**Kick-off: filter fan for electrical cabinets**

Our panel-building customers need a fan unit that blows filtered room air into a cabinet to cool the drives and power supplies inside. Fitters put it low in a wall or door. Maintenance staff change its filter a few times a year.

**Volume and price.** 20,000 a year. It is a mid-priced catalogue item: cost matters, but not ahead of sealing.

**Cooling.** At least 90 m³/h with a clean filter that stops coarse dust (class G3). Supply is 230 V, 50 Hz, with conductors up to 2.5 mm² and an earth. Some customers will want to reverse the flow on site with hand tools.

**Fit**
- Square cut-out of 177 mm (+1, 0), in sheet of the usual gauges from 1 to 3 mm.
- The fitter works from outside and must be able to fix the unit to the wall without tools.
- Some cabinets are drilled for eight M4 countersunk screws, at the corners and mid-sides of a 185 mm square. The unit must accept these too.
- Cover at most 225 mm square, standing at most 10 mm off the wall.
- At most 100 mm deep behind the wall's outer face.
- At most 1.2 kg, as it may hang on a thin door.

**Environment.** Indoors, −10 to +55 °C, IP54 from outside. Any plastic in the housing must meet UL 94 V-0.

**Filter change**
- Done from outside with the cabinet shut and the supply off. No tool, and a pull of at most 60 N.
- The cover must not latch upside down.
- With the filter out, a 12 mm test finger pushed with 10 N must not reach the impeller, and a hand leaning there with 50 N must break nothing. The finger rule also holds on the cabinet side.

Please propose the layout, the processes and the bought parts.

**Design reasoning**

**Air first, because it sets the depth**

90 m³/h is 0.025 m³/s. A 120-class mains axial fan, 119 mm square and 38 mm deep, moves 160 m³/h in free air for 19 W, which leaves a margin for the filter and slats. The next common frame, about 150 by 172 mm, would nearly fill the cut-out and leave no room for terminals beside it.

The shortest layout puts the fan straight behind the filter. Air then crosses only the fan's ring, 113 mm outside and 64 mm inside, or 68 cm². That is 3.7 m/s through the mat. I put a funnel between them instead, so the mat works over its whole 160 × 154 mm opening at 1.0 m/s. The funnel puts the fan's seat 46 mm deep, counted from the back edge of the grille's rim. The fan ends at 84 and the guard's screw heads at 89.5, so the 100 mm limit allows it.

This gives three mouldings: a base in the wall, a grille in front and a fan carrier behind. Folded steel would need sealed corners and earth bonding. At 20,000 a year moulds are reasonable, and ABS V0 is made for the fire rule and softens only near 90 °C, though at 55 °C it is already weaker and creeps.

**Holding on to any sheet from 1 to 3 mm**

Screws alone need tools. One set of snap clips must suit 3 mm sheet, so its holding face sits 3.75 mm deep. On 1 mm sheet that leaves 3.75 mm between flange and wall, and a 3 mm gasket wouldn't even touch. So each of the four clips, two above and two below, has three fingers side by side, set for sheet up to 1.5, 2.25 and 3 mm. The gasket is then squeezed by 25% on 1 and 2.5 mm sheet and by 42% on 1.5 and 3 mm.

The foam gives about 10 kPa at 30%. On the 6,600 mm² that lie on the wall, outside the cut-out, that is 66 N, or about 17 N a clip; at 42% I estimate 90 N, or 23 N a clip. The unit's weight adds little: 10.4 N at the fan's middle, 65 mm in, over a 177 mm cut-out is 4 N on the lower pair. Pulling the grille off adds about 44 N for a moment. The fingers are rooted at the rear, so the wall loads them in compression. The load is offset and tips them outward, until a 1 mm nose lands on the cut-out's edge.

Going in, a finger 1.5 mm thick at the root bends about 2.2 mm over 17.5 mm: 1.5 × 1.5 × 2.2 / 17.5² = 1.6% strain, against the 2% or so that ABS allows when it is fitted once or twice.

For drilled cabinets the flange has eight 4.5 mm countersunk holes. Two bearers beside each hole, level with the flange's outer lip, stop on the wall with the gasket at 1.4 mm, so the screws can't crush the foam or bow the flange.

**Keeping water and dust on the right side**

The grille's slats slope down and outward at 40°. Over their 10.5 mm depth they rise 8.8 mm, and each opening is 10.1 mm high. Less the drip edge behind each nose, a 1.1 mm slit stays straight through, and there the mould halves shut on each other. At 50° the rise is 12.5 mm and the slats couldn't be drawn straight. The price is that a level jet can reach the mat.

So the mat's room must drain. Its floor falls forward at 3°, and two gutters lead the water down the flange and out through the grille's rim. The ledge behind the mat stands 8.5 mm above the floor's front edge. I estimate the fan's suction at up to 75 Pa, which lifts water 7.6 mm.

The mould's core reaches the clips through notches in the flange, which would be four holes into the cabinet. A hood walls each clip off from the mat, and tabs on the gasket plug the pockets.

**Changing the mat**

The grille has four spring hooks that snap over catches in the tray. Square hooks would need a release tool, so the holding faces slope at 50°. A hook about 7.6 × 1.3 mm in section and 10.5 mm long, bent by 0.6 mm, pushes sideways with 3EIδ/L³ = 4.8 N. With friction of 0.3 the slope multiplies this by 2.3, so four hooks need about 44 N. Two finger notches in the bottom rim give the grip. The hooks sit 46 mm above and 52 mm below the middle, so upside down they hit the ledge.

Behind the mat is a grid of 17 bars with gaps of 7 mm, under 8 mm at the ends. Five uprights carry it, 17 mm deep in the middle. If one alone takes the 50 N, spread over an 80 mm hand right at its end, the worst section lies about 10 mm in, 2.1 × 5.4 mm: (37 N × 10 mm − 31 Nmm) / 10.2 mm³ = 33 MPa. That is not far below ABS's yield of about 40 MPa at room temperature, and above the 30 MPa or so left at 55 °C. The bars share the load, but by how much isn't worked out.

**The blower**

The carrier's skirt enters the back of the tray, and four 2.9 mm screws from under the mat hold it. The fan sits inside a lip, on M4 screws with 12 mm washers. At 0.8 Nm a screw pulls about 1,000 N, which the washer spreads over 96 mm²: 10 MPa on the plastic. A trough in the seat clears the earth screw when the fan is turned over.

The terminal strip stands on two posts beside the fan, within 86 mm of the axis, so the wired unit passes the cut-out. Two bridges take a tie for the supply cable. The core forms them through the funnel and leaves a small hole under each, where some cabinet air recirculates.

**Making and assembling**

Base and carrier come from open-and-shut moulds. The grille needs four small slides for its barbs. Mat and gasket are die-cut. The fan, wire guard, terminal strip, earth parts and screws are bought.

The fan goes on the carrier, then the guard, terminal strip, earth screw and wires. The gasket is stuck to the base, the blower screwed on from the front, and the mat and grille go in last.

**Check against the brief**

- Flow: I expect 105 to 120 m³/h; to be tested. Filter class G3: met by the mat's grade.
- Supply, terminals and earth: met, with a 230 V fan, a three-pole strip for 2.5 mm² and an M4 earth screw. Reversal: met, by unscrewing the carrier, turning the fan, moving the guard and rewiring.
- Cut-out and gauges: the sizes fit; holding to be tested. Sheet just over a finger's limit squeezes the gasket less, by 20% at 1.6 mm. The weak place is the top clips in a 178 mm cut-out. If the unit drops, they bite only about 0.7 mm, mostly on the crest's sloping corner; if they slip in the test, the crest must stand out further. Fingers for thinner sheet stay bent and will creep, so a unit moved later to thinner sheet may hold less.
- Drilled cabinets: met.
- Cover: met, 204 mm square and at most 7.5 mm off the wall.
- Depth: met, about 89 mm.
- Mass: met, 1.06 kg.
- IP54: to be tested. Pads on the carrier cover the mould windows behind the grille's catches, whichever of the four ways round the blower is fitted. The hooks' unequal heights shift the windows by 6 mm against a carrier turned half round, so each pad is 18 mm long for a window of 10 mm. Pads of 12 mm would leave about 5 × 1.4 mm of each window open to unfiltered air in two of the four positions, one of them the position drawn, with the terminals on the right.
- Temperature: not shown yet. The fan's rated range must be confirmed and the clips' creep under the gasket's steady load worked out; the clips' grip at 55 °C is to be tested.
- V-0: the ABS is a V-0 grade, but its listing must also cover the thinnest walls of the grille and the base, about 1 mm.
- Filter change: no tool, met; 44 N calculated against 60 N, to be tested. Upside down: met.
- Test finger: met, with gaps under 8 mm in the grid and about 3 mm between the guard's rings. Hand load: open, with 33 MPa at worst in one upright, too much at 55 °C. Unless a sum with the load shared shows less, the uprights must be deeper near their ends; then to be tested.
- Cost: not costed.

design.py (build123d, millimetres) builds the pieces and their assembly, and ends with product, the parts list, where each made piece names the folder of its shop programs. Its other words: bodies: what moves as one, the first standing still; joins: how the copies of a body hold; joints: a tree, each at 0 in the pose drawn; after: joints that move first; holds_by: the pair that keeps a setting, or hand, or load; stops: copies that meet at the end of a range; followers: pushed along until they touch; order: each copy with the way it comes from, and how far; show: about six seconds of the product at work; stands: false if it is held, hung or bolted down; mounted: what a wall, door or bench holds; comes_out: pulls right out; part_of: the larger machine; limbs: a latch, tab or flap that bends as part of its piece; yearly: how many are made in a year; spec: the ratings, loads, sizes and flows of such a product; tools: tool points with their payload; harnesses: wires and cables with their ends, holds and runs, cut to length.

FILE: design.py
"""Filter fan for an electrical cabinet: 204 mm grille, 177 mm cut-out, 230 V 19 W."""
from math import atan2, cos, degrees, hypot, radians, sin, tan

from build123d import *

# Grille, base and carrier share one origin: y is up, or to the right for the carrier, and z runs from the back of the grille's rim into the cabinet.

WALL, EDGE_R = 2, 0.6
DRAFT = 1
RIB_DRAFT = 0.5
SHUT_DRAFT = 3  # where the mould's halves meet

# Base
FLANGE, FLANGE_R = 199, 5
FLANGE_FRONT, FLANGE_BACK = -3, -1
GASKET_SEAT, WALL_FACE = 196.4, 0.4  # the lip round the seat stops on the wall with the gasket at 1.4
HOLE_SQUARE, HOLE_D, HOLE_SINK = 185, 4.5, 8  # optional wall screws, DIN 965 M4
BEARER_X, BEARER_Y, BEARER_L, BEARER_W = 4.5, 93, 6, 4  # two beside each hole bear the screw's pull on the wall
PAD_X, PAD_Y, PAD_D, PAD_DEPTH = 77, 91, 6, 0.2  # seats of the ejector pins
TRAY, TRAY_INSIDE, TRAY_DEPTH, TRAY_R = 176, 171, 26, 2  # enters the trade's 177 mm square cut-out
LAND_X, LAND_W, LAND_SPAN = 44, 4, 176.7  # wedges that centre the tray between its clips
FLOOR_FALL = 3  # degrees; the mat's water runs out forward
DRAIN_X, DRAIN_W, DRAIN_DEPTH = 13, 10, 1  # two gutters lead it down the flange and through the grille's rim
GRID_FRONT, GRID_BACK = 15, 18
GRID_W, GRID_H = 160, 154  # inside the ledge that the mat seals on, which also dams the water at its foot
BARS, BAR_PITCH, BAR_W, BAR_BACK = 17, 8.55, 1.6, 19
UPRIGHTS, UPRIGHT_PITCH, UPRIGHT_W = 5, 26.5, 2.2
BELLY_BACK, BELLY_H = 32, 50  # the uprights are deepest in the middle
SOCKET = 172  # takes the carrier
CLIP_X = 60.5
SHEETS = (1.5, 2.25, 3)  # a clip has three fingers, each for walls up to this thick
FINGER_W, FINGER_PITCH = 4.3, 5.35
CLIP_ROOT, CLIP_KNEE, CLIP_T = 22, 11, 1.5  # two depths, and the thickness at the root
KNEE_Y, TREAD_Y, FACE_Y, CREST_Y = 88.3, 88.8, 89.9, 90.5  # bites 1.5 to 2 in a cut-out of 177, over 0.5 in one of 178
CLIP_PLAY, CLIP_SWING = 0.35, 0.25  # behind the wall; the crest is set back further, as bending swings it forward
CLIP_NOSE, CLIP_LAND = 1, 0.5  # the nose lies in the cut-out; the flat on the crest
NOTCH_W, NOTCH_IN, NOTCH_OUT = 20, 84.3, 92.5
HOOD_W, HOOD_FRONT, HOOD_Y = 23, -1.7, 83  # ramp that walls a clip off from the mat; its lip is raised to let the core pass
CUP_SQUARE, CUP_D, CUP_BORE = 152, 11, 7  # sunk seats of the carrier's screws
CUP_SEAT = 17.6
CUP_BACK = CUP_SEAT + WALL

# Grille
GRILLE, GRILLE_R, GRILLE_WALL = 204, 2, 1.6
RIM_H, RIM_INSIDE = 4.5, 200.4
FACE, FACE_Z = 174, -6  # the flat inside the bevel
FACE_BACK = FACE_Z + GRILLE_WALL
LOUVRES, LOUVRE_PITCH, LOUVRE_W = 13, 13.1, 166
SLAT_NOSE, SLAT_T, SLAT_ANGLE, SLAT_R = 3, 1.8, 40, 1.5
SLAT_BACK, TOP_SLAT_BACK = 4.5, 2.5  # the top slat ends early, so that air passes under the tray's roof
SILL = (SLAT_NOSE - LOUVRES * LOUVRE_PITCH) / 2
CHEEKS, CHEEKS_INSIDE, CHEEK_H = 170.4, 166.8, 169.8  # the walls at the slats' ends enter the tray
SPINE_W, SPINE_T = 1.6, 2  # ties the slats together at their backs
SEAT_RIB, SEAT_RIB_W = 196.4, 1  # bears on the flange and sheds water round it; open at the bottom
PRY_X, PRY_W, PRY_DEPTH = 70, 20, 3  # fingertip notches in the bottom rim, to lift the grille off
HOOK_YS = (46, -52)  # unequal, so that the grille latches only with its slats sloping outward
HOOK_W, HOOK_T, HOOK_BARB, HOOK_ANGLE, HOOK_TIP = 8, 1.2, 0.6, 50, 17.8
CATCH_X, CATCH_RAMP = 84.4, 6  # crest and length of a catch on the tray's side wall
CATCH_WINDOW, WINDOW_X = (3.4, HOOK_W + 2), 83.7  # in the ledge behind it

# Mat and gasket
MAT, MAT_T, MAT_R = TRAY_INSIDE, 12, 1  # as cut; the tapering tray presses its edges, and the grille squeezes it by 1.5
GASKET, GASKET_T, GASKET_R = 196, 3, 3.5
PLUG_SQUEEZE = 0.8  # four tabs of the gasket plug the clips' pockets behind the notches

# Fan: 120 class frame, holes on a 105 mm square
FAN, FAN_T, FAN_R, FAN_FLANGE = 119, 38, 7, 5
FAN_SQUARE, FAN_HOLE, FAN_BOSS = 105, 4.3, 8
FAN_WAIST, FAN_FLARE, FAN_RIM, FAN_POCKET = 117, 134, 1.5, 1
FAN_RIB_X = 39
FAN_BORE, FAN_MOUTH, FAN_HUB, FAN_RECESS = 113, 124, 64, 0.5
BLADES, STRUTS, STRUT_W, TIP_GAP = 5, 3, 5, 1.5
EARTH_AT, EARTH_DEPTH = (-FAN_RIB_X, 55), 8  # tapped M4
LEADS_AT, LEAD_BOX = (-34, 56, FAN_T / 2), (9, 20, 12)  # where the motor's leads come out

# Carrier
SKIRT, SKIRT_FRONT = SOCKET - 1.2, GRID_BACK  # seats on the ledge, and leaves room for the gate's scar
FUNNEL_WIDE, FUNNEL_NARROW = 167, 124
FAN_SEAT, AIR_HOLE = 46, 116
FAN_BACK = FAN_SEAT + FAN_T
LIP_H, LIP_INSIDE = 3, 120.6  # takes frames of 119 to 120
TAB_Y, TAB_W, TAB_H = 29, 10, 6  # guide the fan in
WELL_W, WELL_DEPTH, WELL_WALL = 10, 5.3, 1.6  # takes the earth screw when the fan is turned over to blow outward
BOSS_D, BOSS_PILOT = 6.4, 2.3
STRIP_Y, STRIP_Z = 74.5, 47  # two posts carry the terminal strip; its wires run along the fan's side
POST_D, POST_HOLE, POST_PILOT, POST_CORE = 5.6, 1.7, 7.4, 2.4
COVER_IN = 81.2  # pads in the skirt cover the ledge's windows, whichever way round the carrier sits
TIE_X, TIE_W, TIE_EYE, TIE_T, TIE_TOP = 54, 10, 6, 3, 44  # a bridge on each side for the tie round the supply cable

# Finger guard for a 120 class fan
RINGS, GUARD_WIRE = range(44, 115, 10), 1.8  # mean diameters
LEG_EYE_R, LEG_LENGTH = 3.5, 60
CRANK_FROM, CRANK_TO, CRANK_H = 6, 12, 2  # the legs lift the rings clear of the rotor
DISC_D, DISC_T, WELD_SET = 36, 1, 0.2  # centre disc; how far the welds sink the wires into each other

# Terminal strip, three poles of 2.5 mm2
POLE_PITCH, STRIP_W, STRIP_H, STRIP_HOLE = 8, 16.5, 13, 2.7
POLE_H, TUBE_Z, TUBE_D, TUBE_BORE, TUBE_L = 6.4, 3.4, 4.4, 2.8, 12.5
CLAMP_PITCH, CLAMP_D, CLAMP_HEAD, CLAMP_HEAD_H, CLAMP_TOP, CLAMP_TIP = 8.4, 2.5, 4, 1.8, 9, -1.1

# Screws: thread, length, head diameter, head height
FAN_SCREW = (4, 16, 8, 3.1)  # through the carrier and the fan's flange, into a lock nut
GUARD_SCREW = (4.8, 9.5, 9.5, 3.7)  # coarse fan screw; its 3.6 core clears the fan's 4.3 hole
CARRIER_SCREW = (2.9, 9.5, 5.5, 2.4)
STRIP_SCREW = (2.2, 13, 4.2, 1.8)
EARTH_SCREW = (4, 6, 8, 3.1)
SCREW_PLAY = 0.7  # in a moulded clearance hole
FAN_WASHER_D, FAN_WASHER_HOLE, FAN_WASHER_T = 12, 4.3, 1  # ISO 7093; spreads the screw's load on the plastic
NUT_FLATS, NUT_HEX_H, NUT_COLLAR, NUT_H = 7, 3.2, 6.6, 5  # ISO 10511

# Earth point: M4 ring lug and DIN 127 lock washer
LUG_D, LUG_HOLE, LUG_T, LUG_L, LUG_ANGLE = 8, 4.3, 0.75, 11, 90
LUG_NECK, LUG_BARREL, LUG_BARREL_L = 2.8, 3.3, 4.8
WASHER_D, WASHER_HOLE, WASHER_T = 7.6, 4.1, 0.9


def level(z):
    return Plane.XY.offset(z)


def facing_out(z):
    """A sketch plane at depth z whose normal points out of the cabinet."""
    return Plane((0, 0, z), x_dir=(-1, 0, 0), z_dir=(0, 0, -1))


def drafted(width, height, start, end, angle=DRAFT, radius=0, at=(0, 0)):
    """A block of this size at depth start, which narrows toward depth end."""
    plane = level(start) if end > start else facing_out(start)
    with BuildPart() as block:
        with BuildSketch(plane) as outline:
            Rectangle(width, height)
            if radius:
                fillet(outline.vertices(), radius)
        extrude(amount=abs(end - start))
        draft(block.faces().filter_by(Axis.Z, reverse=True), plane, angle)
    return Pos(*at) * block.part


def frustum(wide, start, narrow, end):
    """A four-sided funnel between two squares."""
    return drafted(wide, wide, start, end, degrees(atan2((wide - narrow) / 2, end - start)))


def corners(square):
    return [(x * square / 2, y * square / 2) for x, y in ((1, 1), (-1, 1), (-1, -1), (1, -1))]


WALL_HOLES = [(x * HOLE_SQUARE / 2, y * HOLE_SQUARE / 2) for x in (-1, 0, 1) for y in (-1, 0, 1) if x or y]
CLIPS = [Rot(Z=turn) * Pos(x, 0) for turn in (0, 180) for x in (-CLIP_X, CLIP_X)]
FINGERS = [(Pos((k - 1) * FINGER_PITCH, 0), sheet) for k, sheet in enumerate(SHEETS)]
HOOKS = [Pos(0, y) * Rot(Z=turn) for turn in (0, 180) for y in HOOK_YS]
POSTS = [(0, STRIP_Y + side * POLE_PITCH / 2) for side in (-1, 1)]
TIES = [(side * TIE_X, STRIP_Y) for side in (-1, 1)]
ON_END = (Align.CENTER, Align.CENTER, Align.MIN)


def grille_skin(size=GRILLE, under=0):
    """The bevelled plate of the grille, or the room that lies so far under its face."""
    shoulder = size / 2 - RIM_H * tan(radians(DRAFT))
    rim = RIM_H + (GRILLE - size) * (-FACE_Z - RIM_H) / (GRILLE - FACE)
    half = [(FACE / 2, under + FACE_Z), (shoulder, under - rim), (size / 2, 0)]
    with BuildPart() as skin:
        for plane, mode in ((Plane.XZ, Mode.ADD), (Plane.YZ, Mode.INTERSECT)):
            with BuildSketch(plane) as section:
                Polygon(*half, *[(-x, z) for x, z in reversed(half)], align=None)
                fillet(section.vertices().group_by(Axis.Y)[1], EDGE_R)
            extrude(amount=size, both=True, mode=mode)
    return skin.part


def louvre_section():
    """(y, z) of the lowest opening: the slat's nose, its ridge at the back, and the eave of the next slat."""
    ridge = SILL + (SLAT_BACK - FACE_Z) * tan(radians(SLAT_ANGLE))
    return Vector(SILL, FACE_Z), Vector(ridge, SLAT_BACK), Vector(SILL + LOUVRE_PITCH - SLAT_NOSE, FACE_Z)


def louvre_mouths():
    """The openings above the slats, as far as they are open to the front."""
    nose, ridge, eave = louvre_section()
    chin, out = nose - Vector(SLAT_NOSE / 2, 0), Vector(0, -1)
    with BuildPart() as mouths:
        with BuildSketch(mode=Mode.PRIVATE) as section:
            Polygon(chin + out, eave + out, eave, ridge, nose, chin, align=None)
            fillet(section.vertices().sort_by_distance(nose)[0], SLAT_R)
        with BuildSketch(Plane.YZ):
            with Locations(*[(k * LOUVRE_PITCH, 0) for k in range(LOUVRES)]):
                add(section.sketch)
        extrude(amount=GRILLE / 2, both=True)
        add(drafted(LOUVRE_W, GRILLE, FACE_Z - 1, SLAT_BACK, SHUT_DRAFT), mode=Mode.INTERSECT)
        add(drafted(SPINE_W, GRILLE, SLAT_BACK, SLAT_BACK - SPINE_T, SHUT_DRAFT), mode=Mode.SUBTRACT)
    return mouths.part


def louvre_throats():
    """The hollows under the slats, open to the mat on both sides of the spine. Each nose keeps a drip edge."""
    nose, ridge, eave = louvre_section()
    drip = eave + (ridge - eave) * (GRILLE_WALL / (SLAT_BACK - FACE_Z))
    under = Vector(LOUVRE_PITCH - SLAT_T / cos(radians(SLAT_ANGLE)), 0)
    neck = nose + Vector(tan(radians(SLAT_ANGLE)), 1) * GRILLE_WALL
    width = (CHEEKS_INSIDE - SPINE_W) / 2
    with BuildPart() as throats:
        with BuildSketch(Plane.YZ):
            with Locations(*[(k * LOUVRE_PITCH, 0) for k in range(-1, LOUVRES)]):
                Polygon(drip, neck + under, ridge + under, ridge, align=None)
            with Locations(ridge + Vector((LOUVRES - 1) * LOUVRE_PITCH, 0)):
                Rectangle(LOUVRE_PITCH, SLAT_BACK - TOP_SLAT_BACK, align=(Align.CENTER, Align.MAX))
        extrude(amount=GRILLE / 2)
        add(drafted(width, GRILLE, SLAT_BACK, FACE_Z, RIB_DRAFT, at=((width + SPINE_W) / 2, 0)), mode=Mode.INTERSECT)
        mirror(about=Plane.YZ)
    return throats.part


def grille_hook():
    """A tapered spring arm on the cheek. Its barb holds without play on a sloping face, so that a pull frees it;
    its tip wedges the mat's edge aside."""
    stem, barb = CATCH_X - 0.15, CATCH_X + HOOK_BARB
    slope = tan(radians(HOOK_ANGLE))
    back, crest = stem - HOOK_T, GRID_FRONT + HOOK_BARB / slope
    with BuildPart() as hook:
        with BuildSketch(Plane.XZ):
            Polygon((back - 0.4, FACE_BACK), (barb - 0.2, FACE_BACK), (barb - 0.2, SLAT_BACK), (stem, SLAT_BACK + 1),
                    (stem, crest - (barb - stem) / slope), (barb, crest), (barb, HOOK_TIP - 0.6),
                    (barb - 0.15, HOOK_TIP), (CATCH_X - 0.05, HOOK_TIP), (back, crest), align=None)
        extrude(amount=HOOK_W, both=True)
        add(drafted(GRILLE, HOOK_W, FACE_BACK, HOOK_TIP), mode=Mode.INTERSECT)
    return hook.part


def rim_notches():
    """In the bottom rim: two for the fingers, and two under the drains."""
    return [drafted(width, 2 * RIM_H, 0, -PRY_DEPTH, SHUT_DRAFT, at=(side * x, -GRILLE / 2))
            for x, width in ((PRY_X, PRY_W), (DRAIN_X, DRAIN_W)) for side in (-1, 1)]


def make_grille():
    hook = grille_hook()
    with BuildPart() as grille:
        # Border
        add(grille_skin())
        add(drafted(GRILLE + 0.1, GRILLE + 0.1, 0, FACE_Z - 1, radius=GRILLE_R), mode=Mode.INTERSECT)  # rounds the corners
        add(grille_skin(RIM_INSIDE, GRILLE_WALL), mode=Mode.SUBTRACT)
        add(rim_notches(), mode=Mode.SUBTRACT)
        # Slats between two cheeks, which carry the hooks
        add(drafted(CHEEKS, CHEEK_H, FACE_BACK, SLAT_BACK))
        add(louvre_throats(), mode=Mode.SUBTRACT)
        with Locations(*HOOKS):
            add(hook)
        add(louvre_mouths(), mode=Mode.SUBTRACT)
        # Rib that seats on the flange
        with BuildSketch(facing_out(FLANGE_FRONT)):
            Rectangle(SEAT_RIB, SEAT_RIB)
            with Locations((0, -SEAT_RIB_W)):
                Rectangle(SEAT_RIB - 2 * SEAT_RIB_W, SEAT_RIB, mode=Mode.SUBTRACT)
        extrude(amount=GRILLE_WALL / 2)
    return grille.part


def tray_room():
    above_floor = drafted(GRILLE, GRILLE, FLANGE_FRONT, GRID_FRONT, FLOOR_FALL, at=(0, (GRILLE - TRAY_INSIDE) / 2))
    return drafted(TRAY_INSIDE, TRAY_INSIDE, FLANGE_FRONT, GRID_FRONT, radius=EDGE_R) & above_floor


def clip_window():
    """The notch in the flange, which runs on outside the hood as the clip's pocket."""
    return drafted(NOTCH_W, NOTCH_OUT - NOTCH_IN, FLANGE_FRONT, CLIP_ROOT, SHUT_DRAFT, at=(0, (NOTCH_IN + NOTCH_OUT) / 2))


def clip_back():
    """(y, z) along a clip's outer face: root, knee and crest."""
    root = TRAY / 2 - (CLIP_ROOT - FLANGE_BACK) * tan(radians(DRAFT))
    return (root, CLIP_ROOT), (KNEE_Y, CLIP_KNEE), (CREST_Y, WALL_FACE + SHEETS[-1] + CLIP_PLAY + CLIP_SWING + CLIP_LAND)


def clip_finger(sheet):
    """The wall bends it in on its ramp. It springs out behind any sheet up to this thick, and then stands unbent."""
    root, knee, crest = clip_back()
    face = WALL_FACE + sheet + CLIP_PLAY
    with BuildPart() as finger:
        with BuildSketch(Plane.YZ):
            Polygon((TREAD_Y - CLIP_NOSE, face - CLIP_NOSE), (TREAD_Y, face - CLIP_NOSE), (TREAD_Y, face), (FACE_Y, face),
                    (CREST_Y, face + CLIP_SWING), crest, knee, root, (root[0] - CLIP_T, CLIP_ROOT), align=None)
        extrude(amount=FINGER_W, both=True)
        add(drafted(FINGER_W, GRILLE, CLIP_ROOT, 0, RIB_DRAFT), mode=Mode.INTERSECT)
    return finger.part


def grid_upright():
    half = [(GRID_H / 2 + 0.5, GRID_FRONT), (GRID_H / 2 + 0.5, GRID_BACK - 0.5), (BELLY_H / 2, BELLY_BACK)]
    with BuildPart() as upright:
        with BuildSketch(Plane.YZ):
            Polygon(*half, *[(-y, z) for y, z in reversed(half)], align=None)
        extrude(amount=UPRIGHT_W, both=True)
        add(drafted(UPRIGHT_W, TRAY, GRID_FRONT, BELLY_BACK, RIB_DRAFT), mode=Mode.INTERSECT)
    return upright.part


def grille_catch():
    wall = SOCKET / 2
    with BuildPart() as catch:
        with BuildSketch(Plane.XZ):
            Polygon((wall, GRID_FRONT - CATCH_RAMP), (wall, GRID_FRONT), (CATCH_X, GRID_FRONT), (CATCH_X, GRID_FRONT - 1), align=None)
        extrude(amount=HOOK_W / 2, both=True)
    return catch.part


def make_base():
    window, catch, upright = clip_window(), grille_catch(), grid_upright()
    fingers = [place * clip_finger(sheet) for place, sheet in FINGERS]
    hood = drafted(HOOD_W, SOCKET / 2 - HOOD_Y, HOOD_FRONT, GRID_FRONT, -FLOOR_FALL, at=(0, (SOCKET / 2 + HOOD_Y) / 2))
    bearer = drafted(BEARER_L, BEARER_W, FLANGE_BACK, WALL_FACE, radius=1)
    drain = drafted(DRAIN_W, FLANGE - TRAY_INSIDE + 1, FLANGE_FRONT, FLANGE_FRONT + DRAIN_DEPTH, at=(0, -FLANGE / 2))
    bar = drafted(GRID_W + 1, BAR_W, GRID_FRONT, BAR_BACK)
    land = drafted(LAND_W, LAND_SPAN, FLANGE_BACK, GRID_FRONT, SHUT_DRAFT)
    catch_window = drafted(*CATCH_WINDOW, GRID_BACK, GRID_FRONT, at=(WINDOW_X, 0))
    with BuildPart() as base:
        # Flange, with the drains in front, and the gasket's recess and the screws' bearers behind
        add(drafted(FLANGE, FLANGE, WALL_FACE, FLANGE_FRONT, radius=FLANGE_R))
        fillet(base.edges().group_by(Axis.Z)[0], EDGE_R)
        add(drafted(GASKET_SEAT, GASKET_SEAT, WALL_FACE, FLANGE_BACK, radius=GASKET_R), mode=Mode.SUBTRACT)
        with GridLocations(2 * DRAIN_X, 0, 2, 1):
            add(drain, mode=Mode.SUBTRACT)
        for x in (BEARER_X, HOLE_SQUARE / 2 - BEARER_X):
            with PolarLocations(0, 4), Locations((-x, BEARER_Y), (x, BEARER_Y)):
                add(bearer)
        with Locations(facing_out(FLANGE_FRONT)), Locations(*WALL_HOLES):
            CounterSinkHole(HOLE_D / 2, HOLE_SINK / 2, counter_sink_angle=90)
        with Locations(facing_out(FLANGE_FRONT)), GridLocations(2 * PAD_X, 2 * PAD_Y, 2, 2):
            Hole(PAD_D / 2, PAD_DEPTH)
        # Tray: the mat's room in front of the floor, the carrier's socket behind it
        add(drafted(TRAY, TRAY, FLANGE_BACK, TRAY_DEPTH, radius=TRAY_R))
        with GridLocations(2 * LAND_X, 0, 2, 1):
            add(land)
        add(tray_room(), mode=Mode.SUBTRACT)
        add(drafted(SOCKET, SOCKET, GRID_BACK, TRAY_DEPTH, -RIB_DRAFT, EDGE_R), mode=Mode.SUBTRACT)
        # Grid that carries the mat
        add(drafted(GRID_W, GRID_H, GRID_BACK, GRID_FRONT), mode=Mode.SUBTRACT)
        with GridLocations(0, BAR_PITCH, 1, BARS):
            add(bar)
        with GridLocations(UPRIGHT_PITCH, 0, UPRIGHTS, 1):
            add(upright)
        with BuildSketch(level(GRID_FRONT)):
            with Locations(*corners(CUP_SQUARE)):
                RectangleRounded(CUP_D, CUP_D, 1)
        extrude(amount=CUP_BACK - GRID_FRONT, taper=DRAFT)
        with Locations(facing_out(GRID_FRONT)), Locations(*corners(CUP_SQUARE)):
            CounterBoreHole((CARRIER_SCREW[0] + SCREW_PLAY) / 2, CUP_BORE / 2, CUP_SEAT - GRID_FRONT)
        # Wall clips in their pockets, and catches for the grille's hooks
        with Locations(*CLIPS):
            add(hood)
            add(window, mode=Mode.SUBTRACT)
            add(fingers)
        with Locations(*HOOKS):
            add(catch_window, mode=Mode.SUBTRACT)
            add(catch)
    return base.part


def make_filter_mat():
    with BuildPart() as mat:
        with BuildSketch():
            RectangleRounded(MAT, MAT, MAT_R)
        extrude(amount=MAT_T)
    return mat.part


def gasket_cutouts():
    """The outlines of the window, with its four plugs, and of the slots round the screws' bearers."""
    edge, tip, half = TRAY / 2, NOTCH_IN - PLUG_SQUEEZE, (NOTCH_W + PLUG_SQUEEZE) / 2
    top = [(edge, edge)]
    for x in (CLIP_X, -CLIP_X):
        top += [(x + half, edge), (x + half, tip), (x - half, tip), (x - half, edge)]
    top.append((-edge, edge))
    inner, outer, reach = BEARER_Y - BEARER_W / 2, BEARER_Y + BEARER_W / 2, BEARER_X + BEARER_L / 2
    end = HOLE_SQUARE / 2 - reach
    middle = [(reach, inner), (reach, outer), (-reach, outer), (-reach, inner)]
    corner = [(inner, inner), (inner, end), (outer, end), (outer, outer), (end, outer), (end, inner)]
    slots = [[tuple(Vector(point).rotate(Axis.Z, turn))[:2] for point in slot] for slot in (middle, corner) for turn in range(0, 360, 90)]
    return [top + [(-x, -y) for x, y in top], *slots]


def make_gasket():
    with BuildPart() as gasket:
        with BuildSketch(mode=Mode.PRIVATE) as cutouts:
            for outline in gasket_cutouts():
                Polygon(*outline, align=None)
            fillet(cutouts.vertices(), EDGE_R)
        with BuildSketch():
            RectangleRounded(GASKET, GASKET, GASKET_R)
            add(cutouts.sketch, mode=Mode.SUBTRACT)
        extrude(amount=GASKET_T)
    return gasket.part


def earth_well(wall=0):
    """A trough in the fan's seat, open toward the terminal's side; with wall, the plastic round it too."""
    width, length = WELL_W + 2 * wall, 3 * WELL_W
    return drafted(width, length, FAN_SEAT - WELL_DEPTH - wall, FAN_SEAT + LIP_H, -DRAFT, width / 2 - 0.5,
                   at=(EARTH_AT[0], EARTH_AT[1] + (length - width) / 2))


def tie_eyes():
    """The room under each tie bridge; the core reaches it through the funnel."""
    return [drafted(TIE_EYE, TIE_T + 1, TRAY_DEPTH + TIE_T, TIE_TOP - TIE_T, SHUT_DRAFT, at=at) for at in TIES]


def funnel_room():
    slope = (FUNNEL_WIDE - FUNNEL_NARROW) / 2 / (FAN_SEAT - TRAY_DEPTH)
    inside = FUNNEL_NARROW - 2 * WALL * hypot(1, slope)
    with BuildPart() as room:
        add(frustum(inside + 2 * slope * (FAN_SEAT - SKIRT_FRONT), SKIRT_FRONT, inside + 2 * slope * WALL, FAN_SEAT - WALL))
        add(drafted(SKIRT - 2 * WALL, SKIRT - 2 * WALL, SKIRT_FRONT, FAN_SEAT), mode=Mode.INTERSECT)
        fillet(room.edges().filter_by_position(Axis.Z, SKIRT_FRONT + 1, FAN_SEAT), WALL / 2)
        add(earth_well(WELL_WALL), mode=Mode.SUBTRACT)
    return room.part


def make_fan_carrier():
    room = funnel_room()
    lip_t = (FUNNEL_NARROW - LIP_INSIDE) / 2
    tab = drafted(lip_t, TAB_W, FAN_SEAT, FAN_SEAT + TAB_H)
    cover = drafted(2 * (WINDOW_X - COVER_IN), CATCH_WINDOW[1] + WALL, SKIRT_FRONT, FAN_SEAT, -DRAFT, at=(WINDOW_X, 0))
    with BuildPart() as bosses:
        with BuildSketch(level(CUP_BACK)):
            with Locations(*corners(CUP_SQUARE)):
                Circle(BOSS_D / 2)
        extrude(amount=FAN_SEAT - CUP_BACK, taper=-DRAFT)
        with PolarLocations(0, 4), Locations(*HOOKS):
            add(cover)
        add(room, mode=Mode.INTERSECT)
    with BuildPart() as carrier:
        # Skirt and funnel
        add(drafted(SKIRT, SKIRT, SKIRT_FRONT, TRAY_DEPTH, radius=TRAY_R))
        add(frustum(FUNNEL_WIDE, TRAY_DEPTH, FUNNEL_NARROW, FAN_SEAT))
        # Lip and tabs round the fan
        add(drafted(FUNNEL_NARROW, FUNNEL_NARROW, FAN_SEAT, FAN_SEAT + LIP_H))
        add(drafted(LIP_INSIDE, LIP_INSIDE, FAN_SEAT, FAN_SEAT + LIP_H, -DRAFT), mode=Mode.SUBTRACT)
        with GridLocations(LIP_INSIDE + lip_t, 2 * TAB_Y, 2, 2):
            add(tab)
        add(earth_well(), mode=Mode.SUBTRACT)
        # Posts of the terminal strip, cored from both ends
        with BuildSketch(level(TRAY_DEPTH)):
            with Locations(*POSTS):
                Circle(POST_D / 2)
        extrude(amount=STRIP_Z - TRAY_DEPTH, taper=DRAFT)
        with BuildSketch(level(TRAY_DEPTH)):
            with Locations(*POSTS):
                Circle(POST_CORE / 2)
        extrude(amount=STRIP_Z - POST_PILOT - WALL - TRAY_DEPTH, taper=DRAFT, mode=Mode.SUBTRACT)
        with BuildSketch(facing_out(STRIP_Z)):
            with Locations(*POSTS):
                Circle(POST_HOLE / 2)
        extrude(amount=POST_PILOT, taper=RIB_DRAFT, mode=Mode.SUBTRACT)
        # Bridges for the cable tie
        add([drafted(TIE_W, TIE_T, TRAY_DEPTH, TIE_TOP, at=at) for at in TIES])
        add(tie_eyes(), mode=Mode.SUBTRACT)
        # The funnel's room, with the pads and the bosses for the screws from the base
        add(room, mode=Mode.SUBTRACT)
        add(bosses.part)
        with BuildSketch(level(CUP_BACK)):
            with Locations(*corners(CUP_SQUARE)):
                Circle(BOSS_PILOT / 2)
        extrude(amount=CARRIER_SCREW[1] - WALL + 0.8, taper=RIB_DRAFT, mode=Mode.SUBTRACT)
        # Air hole and screw holes of a 120 class fan
        with BuildSketch(level(FAN_SEAT - WALL)):
            Circle(AIR_HOLE / 2)
            with Locations(*corners(FAN_SQUARE)):
                Circle((FAN_SCREW[0] + SCREW_PLAY) / 2)
        extrude(amount=WALL, mode=Mode.SUBTRACT)
    return carrier.part


def make_finger_guard():
    """Rings and a centre disc on four hairpins, whose bends are the screws' eyes."""
    side = [(0, 0), (-CRANK_FROM, 0), (-CRANK_TO, CRANK_H), (-LEG_LENGTH, CRANK_H)]
    with BuildPart() as leg:
        with BuildLine() as path:
            CenterArc((0, 0), LEG_EYE_R, -90, 180)
            for y in (-LEG_EYE_R, LEG_EYE_R):
                FilletPolyline(*[(x, y, z) for x, z in side], radius=LEG_EYE_R)
        with BuildSketch(Plane((-LEG_LENGTH, -LEG_EYE_R, CRANK_H), x_dir=(0, 1, 0), z_dir=(1, 0, 0))):
            Circle(GUARD_WIRE / 2)
        sweep(path=path.line)
    with BuildPart() as guard:
        with Locations((0, 0, GUARD_WIRE / 2)), PolarLocations(hypot(FAN_SQUARE, FAN_SQUARE) / 2, 4, 45):
            add(leg.part)
        with Locations((0, 0, CRANK_H + GUARD_WIRE - WELD_SET)):
            Cylinder(DISC_D / 2, DISC_T, align=ON_END)
            for diameter in RINGS:
                Torus(diameter / 2, GUARD_WIRE / 2, align=ON_END)
    return guard.part


def fan_duct(waist, mouth, square, land):
    """A double cone about the fan's axis, cut off by a square."""
    with BuildPart() as duct:
        with BuildSketch(Plane.XZ):
            Polygon((0, land), (mouth / 2, land), (waist / 2, FAN_T / 2 - 3), (waist / 2, FAN_T / 2 + 3),
                    (mouth / 2, FAN_T - land), (0, FAN_T - land), align=None)
        revolve(axis=Axis.Z)
        Box(square, square, FAN_T, align=ON_END, mode=Mode.INTERSECT)
    return duct.part


def make_fan_frame():
    """The outlet, with the motor's struts, lies on z = 0. The motor's inside stays undrawn."""
    inside, floor = FAN - 2 * FAN_RIM, FAN_FLANGE - FAN_POCKET
    with BuildPart() as frame:
        # Two rimmed flanges and the ribs between them
        with BuildSketch():
            RectangleRounded(FAN, FAN, FAN_R)
        extrude(amount=FAN_FLANGE)
        with BuildSketch(level(floor)):
            RectangleRounded(inside, inside, FAN_R - FAN_RIM)
            with Locations(*corners(FAN_SQUARE)):
                Circle(FAN_BOSS / 2, mode=Mode.SUBTRACT)
        extrude(amount=FAN_POCKET, mode=Mode.SUBTRACT)
        with BuildSketch(Plane.YZ.offset(FAN_RIB_X), Plane.YZ.offset(-FAN_RIB_X)):
            with Locations((0, floor)):
                Trapezoid(FAN - 1, FAN_T / 2 - floor, 85, align=(Align.CENTER, Align.MIN))
        extrude(amount=FAN_RIM, both=True)
        mirror(about=level(FAN_T / 2))
        # Waisted duct, and the outlet of the leads
        add(fan_duct(FAN_WAIST, FAN_FLARE, FAN, floor))
        with Locations((LEADS_AT[0], FAN / 2, FAN_T / 2)):
            Box(*LEAD_BOX, align=(Align.MAX, Align.MAX, Align.CENTER))
        add(fan_duct(FAN_BORE, FAN_MOUTH, inside, 0), mode=Mode.SUBTRACT)
        # Motor plate on its struts
        with BuildSketch(level(FAN_RECESS)):
            Circle(FAN_HUB / 2)
            with PolarLocations(0, STRUTS, 120):
                Rectangle(FAN_MOUTH / 2, STRUT_W, align=(Align.MIN, Align.CENTER))
            Rectangle(FAN - 1, FAN - 1, mode=Mode.INTERSECT)
        extrude(amount=FAN_FLANGE - FAN_RECESS)
        with Locations(*corners(FAN_SQUARE)):
            Hole(FAN_HOLE / 2)
        with Locations(EARTH_AT):
            Cylinder(EARTH_SCREW[0] / 2, EARTH_DEPTH, align=ON_END, mode=Mode.SUBTRACT)
    return frame.part


def make_fan_rotor():
    low, high = FAN_FLANGE + 0.4, FAN_T - FAN_RECESS
    tip = FAN_BORE / 2 - TIP_GAP
    with BuildPart() as blade:
        for r, lean in ((FAN_HUB / 2 - 4, 48), (tip + 2, 28)):
            half = 0.46 * (high - low) / sin(radians(lean))
            with BuildSketch(Plane((r, 0, (low + high) / 2), (0, cos(radians(lean)), sin(radians(lean))), (1, 0, 0))):
                with BuildLine():
                    ThreePointArc((-half, 0), (0, 0.14 * half + 1.3), (half, 0))
                    ThreePointArc((half, 0), (0, 0.14 * half), (-half, 0))
                make_face()
        loft()
        with Locations((0, 0, low)):
            Cylinder(tip, high - low, align=ON_END, mode=Mode.INTERSECT)
    with BuildPart() as rotor:
        with Locations((0, 0, low)):
            Cylinder(FAN_HUB / 2, high - low, align=ON_END)
        fillet(rotor.edges().group_by(Axis.Z)[-1], 2.5)
        with PolarLocations(0, BLADES):
            add(blade.part)
    return rotor.part


def make_terminal_housing():
    with BuildPart() as housing:
        Box(2 * POLE_PITCH, STRIP_HOLE + 2.4, 2.5, align=ON_END)
        with GridLocations(POLE_PITCH, 0, 3, 1):
            Box(POLE_PITCH - 1, STRIP_W, POLE_H, align=ON_END)
        with GridLocations(POLE_PITCH, CLAMP_PITCH, 3, 2):
            Cylinder(CLAMP_HEAD / 2 + 1, STRIP_H, align=ON_END)
            with Locations((0, 0, TUBE_Z)):
                Cylinder(CLAMP_HEAD / 2 + 0.1, STRIP_H, align=ON_END, mode=Mode.SUBTRACT)
        with GridLocations(POLE_PITCH, 0, 2, 1):
            Hole(STRIP_HOLE / 2)
        with Locations((0, 0, TUBE_Z)), GridLocations(POLE_PITCH, 0, 3, 1):
            Cylinder(TUBE_D / 2 + 0.03, STRIP_W, rotation=(90, 0, 0), mode=Mode.SUBTRACT)
    return housing.part


def make_terminal_tube():
    with BuildPart() as tube:
        with BuildSketch(Plane.XZ):
            Circle(TUBE_D / 2)
            Circle(TUBE_BORE / 2, mode=Mode.SUBTRACT)
        extrude(amount=TUBE_L / 2, both=True)
        with GridLocations(0, CLAMP_PITCH, 1, 2):
            Cylinder(CLAMP_D / 2, TUBE_D, align=ON_END, mode=Mode.SUBTRACT)
    return tube.part


def make_terminal_screw():
    """Drawn tightened, with z = 0 on the tube's axis."""
    top = CLAMP_TOP - TUBE_Z
    with BuildPart() as screw:
        with Locations(facing_out(top)):
            Cylinder(CLAMP_D / 2, top - CLAMP_TIP, align=ON_END)
            Cylinder(CLAMP_HEAD / 2, CLAMP_HEAD_H, align=ON_END)
            Box(CLAMP_HEAD + 1, 0.8, 1.8, mode=Mode.SUBTRACT)
        chamfer(screw.edges().group_by(Axis.Z)[0], 0.6)
    return screw.part


def make_screw(d, length, head, height, pointed=True):
    """Pan head with a cross recess."""
    point, tip = (0.8 * d, 0.1 * d) if pointed else (0.12 * d, 0.39 * d)
    with BuildPart() as screw:
        with BuildSketch(Plane.XZ) as section:
            Polygon((0, -length), (tip, -length), (d / 2, point - length), (d / 2, 0),
                    (head / 2, 0), (head / 2, height), (0, height), align=None)
            fillet(section.vertices().sort_by_distance((head / 2, height))[0], height / 2)
        revolve(axis=Axis.Z)
        with Locations((0, 0, height)), PolarLocations(0, 2, 0, 180):
            Box(0.55 * head, 0.2 * d, height, mode=Mode.SUBTRACT)
    return screw.part


def make_fan_washer():
    with BuildPart() as washer:
        Cylinder(FAN_WASHER_D / 2, FAN_WASHER_T, align=ON_END)
        Hole(FAN_WASHER_HOLE / 2)
    return washer.part


def make_fan_nut():
    with BuildPart() as nut:
        with BuildSketch():
            RegularPolygon(NUT_FLATS / 2, 6, major_radius=False)
        extrude(amount=NUT_HEX_H)
        Cylinder(NUT_COLLAR / 2, NUT_H, align=ON_END)
        fillet(nut.edges().group_by(Axis.Z)[-1], EDGE_R)
        Hole(FAN_SCREW[0] / 2)
    return nut.part


def make_earth_lug():
    with BuildPart() as lug:
        with BuildSketch():
            Circle(LUG_D / 2)
            Rectangle(LUG_L - LUG_BARREL_L + LUG_T, LUG_NECK, align=(Align.MIN, Align.CENTER))
            Circle(LUG_HOLE / 2, mode=Mode.SUBTRACT)
        extrude(amount=LUG_T)
        with BuildSketch(Plane.YZ.offset(LUG_L)):
            with Locations((0, LUG_BARREL / 2)):
                Circle(LUG_BARREL / 2)
                Circle(LUG_BARREL / 2 - LUG_T, mode=Mode.SUBTRACT)
        extrude(amount=-LUG_BARREL_L)
    return lug.part


def make_lock_washer():
    with BuildPart() as washer:
        with BuildSketch():
            Circle(WASHER_D / 2)
            Circle(WASHER_HOLE / 2, mode=Mode.SUBTRACT)
            Rectangle(WASHER_D, 0.3, align=(Align.MIN, Align.CENTER), mode=Mode.SUBTRACT)
        extrude(amount=WASHER_T)
    return washer.part


AXIS_Z = GRILLE / 2
CABINET = Plane((0, 0, AXIS_Z), x_dir=(-1, 0, 0), z_dir=(0, 1, 0)).location
BLOWER = CABINET * Rot(Z=90)  # the carrier fits four ways round; here the terminal is on the right
ON_FAN = BLOWER * facing_out(FAN_BACK).location
ON_STRIP = BLOWER * Pos(0, STRIP_Y, STRIP_Z) * Rot(Z=90)
ON_EARTH = ON_FAN * Pos(*EARTH_AT) * Rot(Z=LUG_ANGLE) * Rot(X=180)
POLES = (-POLE_PITCH, 0, POLE_PITCH)
CLAMPS = (-CLAMP_PITCH / 2, CLAMP_PITCH / 2)

if __name__ == "__main__":
    tube, clamp, washer, nut = make_terminal_tube(), make_terminal_screw(), make_fan_washer(), make_fan_nut()
    fan_screw, guard_screw = make_screw(*FAN_SCREW, pointed=False), make_screw(*GUARD_SCREW, pointed=False)
    carrier_screw, strip_screw = make_screw(*CARRIER_SCREW), make_screw(*STRIP_SCREW)
    fan_holes = [CABINET * Pos(x, y) for x, y in corners(FAN_SQUARE)]
    assembly = Compound(children=[
        CABINET * make_base(),  # Base-1
        CABINET * make_grille(),  # Grille-1
        CABINET * Pos(0, 0, GRID_FRONT - MAT_T) * make_filter_mat(),  # Filter mat-1
        CABINET * Pos(0, 0, FLANGE_BACK) * make_gasket(),  # Gasket-1
        BLOWER * make_fan_carrier(),  # Fan carrier-1
        *[CABINET * Pos(x, y, CUP_SEAT) * Rot(X=180) * carrier_screw for x, y in corners(CUP_SQUARE)],  # Carrier screw
        ON_FAN * make_fan_frame(),  # Fan frame-1
        ON_FAN * make_fan_rotor(),  # Fan rotor-1
        *[hole * Pos(0, 0, FAN_SEAT - WALL - FAN_WASHER_T) * washer for hole in fan_holes],  # Fan washer
        *[hole * Pos(0, 0, FAN_SEAT - WALL - FAN_WASHER_T) * Rot(X=180) * fan_screw for hole in fan_holes],  # Fan screw
        *[hole * Pos(0, 0, FAN_SEAT + FAN_FLANGE) * nut for hole in fan_holes],  # Fan nut
        CABINET * Pos(0, 0, FAN_BACK) * make_finger_guard(),  # Finger guard-1
        *[hole * Pos(0, 0, FAN_BACK + GUARD_WIRE) * guard_screw for hole in fan_holes],  # Guard screw
        ON_STRIP * make_terminal_housing(),  # Terminal housing-1
        *[ON_STRIP * Pos(x, 0, TUBE_Z) * tube for x in POLES],  # Terminal tube
        *[ON_STRIP * Pos(x, y, TUBE_Z) * clamp for x in POLES for y in CLAMPS],  # Terminal screw
        *[ON_STRIP * Pos(side * POLE_PITCH / 2, 0, POLE_H) * strip_screw for side in (-1, 1)],  # Strip screw
        ON_EARTH * make_earth_lug(),  # Earth lug-1
        ON_EARTH * Pos(0, 0, LUG_T) * make_lock_washer(),  # Lock washer-1
        ON_EARTH * Pos(0, 0, LUG_T + WASHER_T) * make_screw(*EARTH_SCREW, pointed=False),  # Earth screw-1
    ])


def copies(name, count):
    return [f"{name}-{k}" for k in range(1, count + 1)]


def wire_end(copy, by, place, at, out):
    way = Axis(at, out).located(place)
    return {"on": copy, "by": by, "at": way.position, "out": way.direction}


def harness(name, net, pole, length, wire, far_end):
    """One wire from the strip's upper side; the supply goes into its lower side."""
    strip = wire_end(f"Terminal tube-{pole}", "ferrule", ON_STRIP, (POLES[pole - 1], -TUBE_L / 2, TUBE_Z), (0, -1, 0))
    return {"name": name, "after": "Earth screw-1", "ends": {"strip": strip, "fan": far_end},
            "runs": [["strip", length, "fan"]], "wires": [[net, "strip.1", "fan.1", *wire]]}


def fan_lead(offset):
    return wire_end("Fan frame-1", "lead", ON_FAN * Pos(0, 0, offset), LEADS_AT, (1, 0, 0))


def limb(name, copy, place, box, root, axis, angle):
    """A spring arm at one of its places: what lies in the box bends about its root."""
    a, b = ((place * Pos(corner)).position for corner in box)
    hinge = Axis(root, axis).located(CABINET * place)
    return {"name": name, "of": copy, "box": [list(map(min, a, b)), list(map(max, a, b))],
            "at": hinge.position, "axis": hinge.direction, "range": [0, angle]}


HOOK_BOX = (CATCH_X - 3, -HOOK_W, SLAT_BACK + 0.1), (CATCH_X + 1, HOOK_W, HOOK_TIP + 1)
CLIP_BOX = (-FINGER_PITCH / 2, TRAY_INSIDE / 2, FLANGE_BACK), (FINGER_PITCH / 2, NOTCH_OUT - 1, CLIP_ROOT - 0.1)
GRILLE_OFF, MAT_OUT = 160, 115  # as far as they are taken for a mat change
AMPS = 0.11
# No fuse or switch of its own: the winding bears a stall, and the cabinet's breaker guards the fitter's supply cable.
FAN_UNIT = "mains axial fan 119 x 119 x 38, 230 V 19 W, 160 m3/h, impedance protected"
STRIP_UNIT = "mains screw terminal L N PE, pitch 8, 2.5 mm2, 450 V 24 A"
GREY = "#b9bcba plastic"  # RAL 7035
FRONT, REAR = [0, -1, 0], [0, 1, 0]

product = {
    "name": "Cabinet filter fan, 204 x 204 mm",
    "yearly": 20000,
    "pieces": {
        "Base": {"folder": "base", "material": "ABS V0", "finish": GREY},
        "Grille": {"folder": "grille", "material": "ABS V0", "finish": GREY},
        "Fan carrier": {"folder": "fan_carrier", "material": "ABS V0", "finish": GREY},
        "Filter mat": {"folder": "filter_mat", "material": "felt", "finish": "white felt"},  # polyester nonwoven G3
        # Soft self-adhesive EPDM foam, 10 kPa at 30%; drawn unsqueezed, as there is no wall behind it
        "Gasket": {"folder": "gasket", "material": "foam", "finish": "dark grey foam"},
        "Finger guard": {"bought": "wire finger guard for 120 mm fan, holes 105", "material": "zinc steel", "finish": "zinc steel",
                         "grams": 58},
        "Fan frame": {"bought": FAN_UNIT, "material": "die-cast aluminium", "finish": "aluminium", "grams": 341,
                      "threads": [{"male": False, "d": 4, "pitch": 0.7, "from": [*EARTH_AT, 0], "to": [*EARTH_AT, EARTH_DEPTH]}]},
        "Fan rotor": {"bought": FAN_UNIT, "material": "steel hub with pa6 blades", "finish": "black plastic", "grams": 209},
        "Terminal housing": {"bought": STRIP_UNIT, "material": "pa6", "finish": "white plastic", "grams": 2.6},
        "Terminal tube": {"bought": STRIP_UNIT, "material": "brass", "finish": "brass", "grams": 0.9,
                          "threads": [{"male": False, "d": CLAMP_D, "pitch": 0.45, "from": [0, y, TUBE_BORE / 2],
                                       "to": [0, y, TUBE_D / 2]} for y in CLAMPS]},
        "Terminal screw": {"bought": STRIP_UNIT, "material": "zinc steel", "finish": "zinc steel", "grams": 0.2,
                           "threads": [{"male": True, "d": CLAMP_D, "pitch": 0.45, "from": [0, 0, TUBE_BORE / 2],
                                        "to": [0, 0, CLAMP_TOP - CLAMP_HEAD_H - TUBE_Z]}]},
        "Fan screw": {"bought": "ISO7045 M4x16"},
        "Fan washer": {"bought": "large or penny washer ISO7093 M4, 12 x 1, zinc steel", "material": "zinc steel",
                       "finish": "zinc steel", "grams": 0.8},
        "Fan nut": {"bought": "ISO10511 M4"},
        "Guard screw": {"bought": "pan head tapping screw ISO 7049 ST4.8x9.5 F", "material": "zinc steel", "finish": "zinc steel",
                        "threads": [{"male": True, "d": GUARD_SCREW[0], "pitch": -1.6, "from": [0, 0, 0], "to": [0, 0, -GUARD_SCREW[1]]}]},
        "Carrier screw": {"bought": "TAPPING 2.9x9.5"},
        "Strip screw": {"bought": "TAPPING 2.2x13"},
        "Earth screw": {"bought": "ISO7045 M4x6"},
        "Earth lug": {"bought": "bare crimp ring terminal M4, 0.5-1.5 mm2", "material": "copper, tinned", "finish": "tin", "grams": 0.6},
        "Lock washer": {"bought": "spring lock washer M4, DIN 127 B, 4.1 x 7.6 x 0.9", "material": "zinc steel",
                        "finish": "zinc steel", "grams": 0.2},
    },
    "bodies": {"housing": ["Base-1"], "rotor": ["Fan rotor-1"], "grille": ["Grille-1"], "mat": ["Filter mat-1"]},
    "joins": [["Gasket-1", "Base-1", "glue"]],  # self-adhesive
    "joints": [
        {"name": "fan", "type": "hinge", "on": "housing", "moves": "rotor", "at": [0, FAN_BACK, AXIS_Z], "axis": FRONT},
        {"name": "grille", "type": "slide", "on": "housing", "moves": "grille", "at": [0, 0, AXIS_Z], "axis": FRONT,
         "range": [0, GRILLE_OFF], "comes_out": True, "holds_by": ["Grille-1", "Base-1"]},  # four hooks behind their catches
        # The mat bends, and is peeled out
        {"name": "mat", "type": "slide", "on": "housing", "moves": "mat", "at": [0, GRID_FRONT, AXIS_Z], "axis": FRONT,
         "range": [0, MAT_OUT], "comes_out": True, "after": {"grille": GRILLE_OFF}},
    ],
    "limbs": [*[limb(f"hook {k}", "Grille-1", place, HOOK_BOX, (CATCH_X - HOOK_T / 2, 0, SLAT_BACK), (0, -1, 0), 4)
                for k, place in enumerate(HOOKS, 1)],
              # The cabinet's wall, which isn't drawn, bends these by 2.2 as the unit goes in
              *[limb(f"wall clip {k} finger {n}", "Base-1", clip * finger, CLIP_BOX, (0, clip_back()[0][0] - CLIP_T / 2, CLIP_ROOT),
                     (-1, 0, 0), 7.5) for k, clip in enumerate(CLIPS, 1) for n, (finger, sheet) in enumerate(FINGERS, 1)]],
    "followers": [{"joint": f"hook {k}", "between": [f"hook {k}", "Base-1"], "toward": -1} for k in range(1, 5)],
    "stops": [{"joint": "grille", "at": 0, "between": ["Grille-1", "Base-1"]},
              {"joint": "mat", "at": 0, "between": ["Filter mat-1", "Base-1"]}],
    "harnesses": [
        harness("Live lead", "L", 3, 42, ["0.5 mm2 brown", AMPS], fan_lead(2)),
        harness("Neutral lead", "N", 2, 37, ["0.5 mm2 blue", AMPS], fan_lead(-2)),
        harness("Earth wire", "PE", 1, 58, ["0.75 mm2 green-yellow"],
                wire_end("Earth lug-1", "lead", ON_EARTH, (LUG_L, 0, LUG_BARREL / 2), (1, 0, 0))),  # crimped in the lug
    ],
    "order": [
        {"group": "blower", "steps": [
            {"put": ["Fan carrier-1"]},
            {"put": ["Fan frame-1", "Fan rotor-1"], "from": REAR, "travel": 40},
            {"put": copies("Fan washer", 4), "from": FRONT, "travel": 45},
            {"put": copies("Fan screw", 4), "from": FRONT, "travel": 45},
            {"put": ["Fan nut-1", "Fan nut-4"], "path": [[0, 10, 0], [-40, 0, 0]]},
            {"put": ["Fan nut-2", "Fan nut-3"], "path": [[0, 10, 0], [40, 0, 0]]},
            {"put": ["Finger guard-1"], "from": REAR, "travel": 30},
            {"put": copies("Guard screw", 4), "from": REAR, "travel": 25},
            {"put": ["Terminal housing-1", *copies("Terminal tube", 3), *copies("Terminal screw", 6)], "from": REAR, "travel": 50},
            {"put": copies("Strip screw", 2), "from": REAR, "travel": 60},
            {"put": ["Earth lug-1"], "from": REAR, "travel": 20},
            {"put": ["Lock washer-1"], "from": REAR, "travel": 20},
            {"put": ["Earth screw-1"], "from": REAR, "travel": 20}]},
        {"put": ["Base-1"]},
        {"put": ["Gasket-1"], "from": REAR, "travel": 40},
        {"put": ["@blower"], "from": REAR, "travel": 40},
        {"put": copies("Carrier screw", 4), "from": FRONT, "travel": 40},
        {"put": ["Filter mat-1"], "from": FRONT, "travel": 40},
        {"put": ["Grille-1"], "from": FRONT, "travel": 40},
    ],
    "show": [{"move": {"fan": 1440}, "seconds": 2, "steady": True},
             {"move": {"grille": GRILLE_OFF}, "seconds": 0.8},
             {"move": {"mat": MAT_OUT}, "seconds": 0.8},
             {"move": {"mat": 0}, "seconds": 0.8},
             {"move": {"grille": 0}, "seconds": 0.8},
             {"move": {"fan": 2520}, "seconds": 1.5, "steady": True}],
    "stands": False,
    "mounted": ["Base-1"],
    "part_of": "electrical cabinet",
    # IP54 is the outside's rating once the unit sits in its wall; toward the cabinet's inside it is IP20
    "spec": {"size": [GRILLE, 96, GRILLE], "volts": 230, "amps": AMPS, "hz": 50, "watts": 19, "watts_lost": 16, "rpm": 2650,
             "cooling": "forced air", "ip": "IP54", "celsius": [-10, 55], "grams": 1060,
             "mates": [["Base-1", "holes 185"], ["Base-1", "wall cut-out 177"], ["Fan carrier-1", "holes 105"]],
             "flows": [{"of": "air", "bar": 0.001, "in": [20, FACE_Z + 1, AXIS_Z],
                        "out": [0, FAN_BACK - 2, AXIS_Z + (FAN_HUB + FAN_BORE) / 4]}],
             "swap": {"pull": FRONT, "grip": "Grille-1", "release": "grille", "live": False, "tools": False}},
}
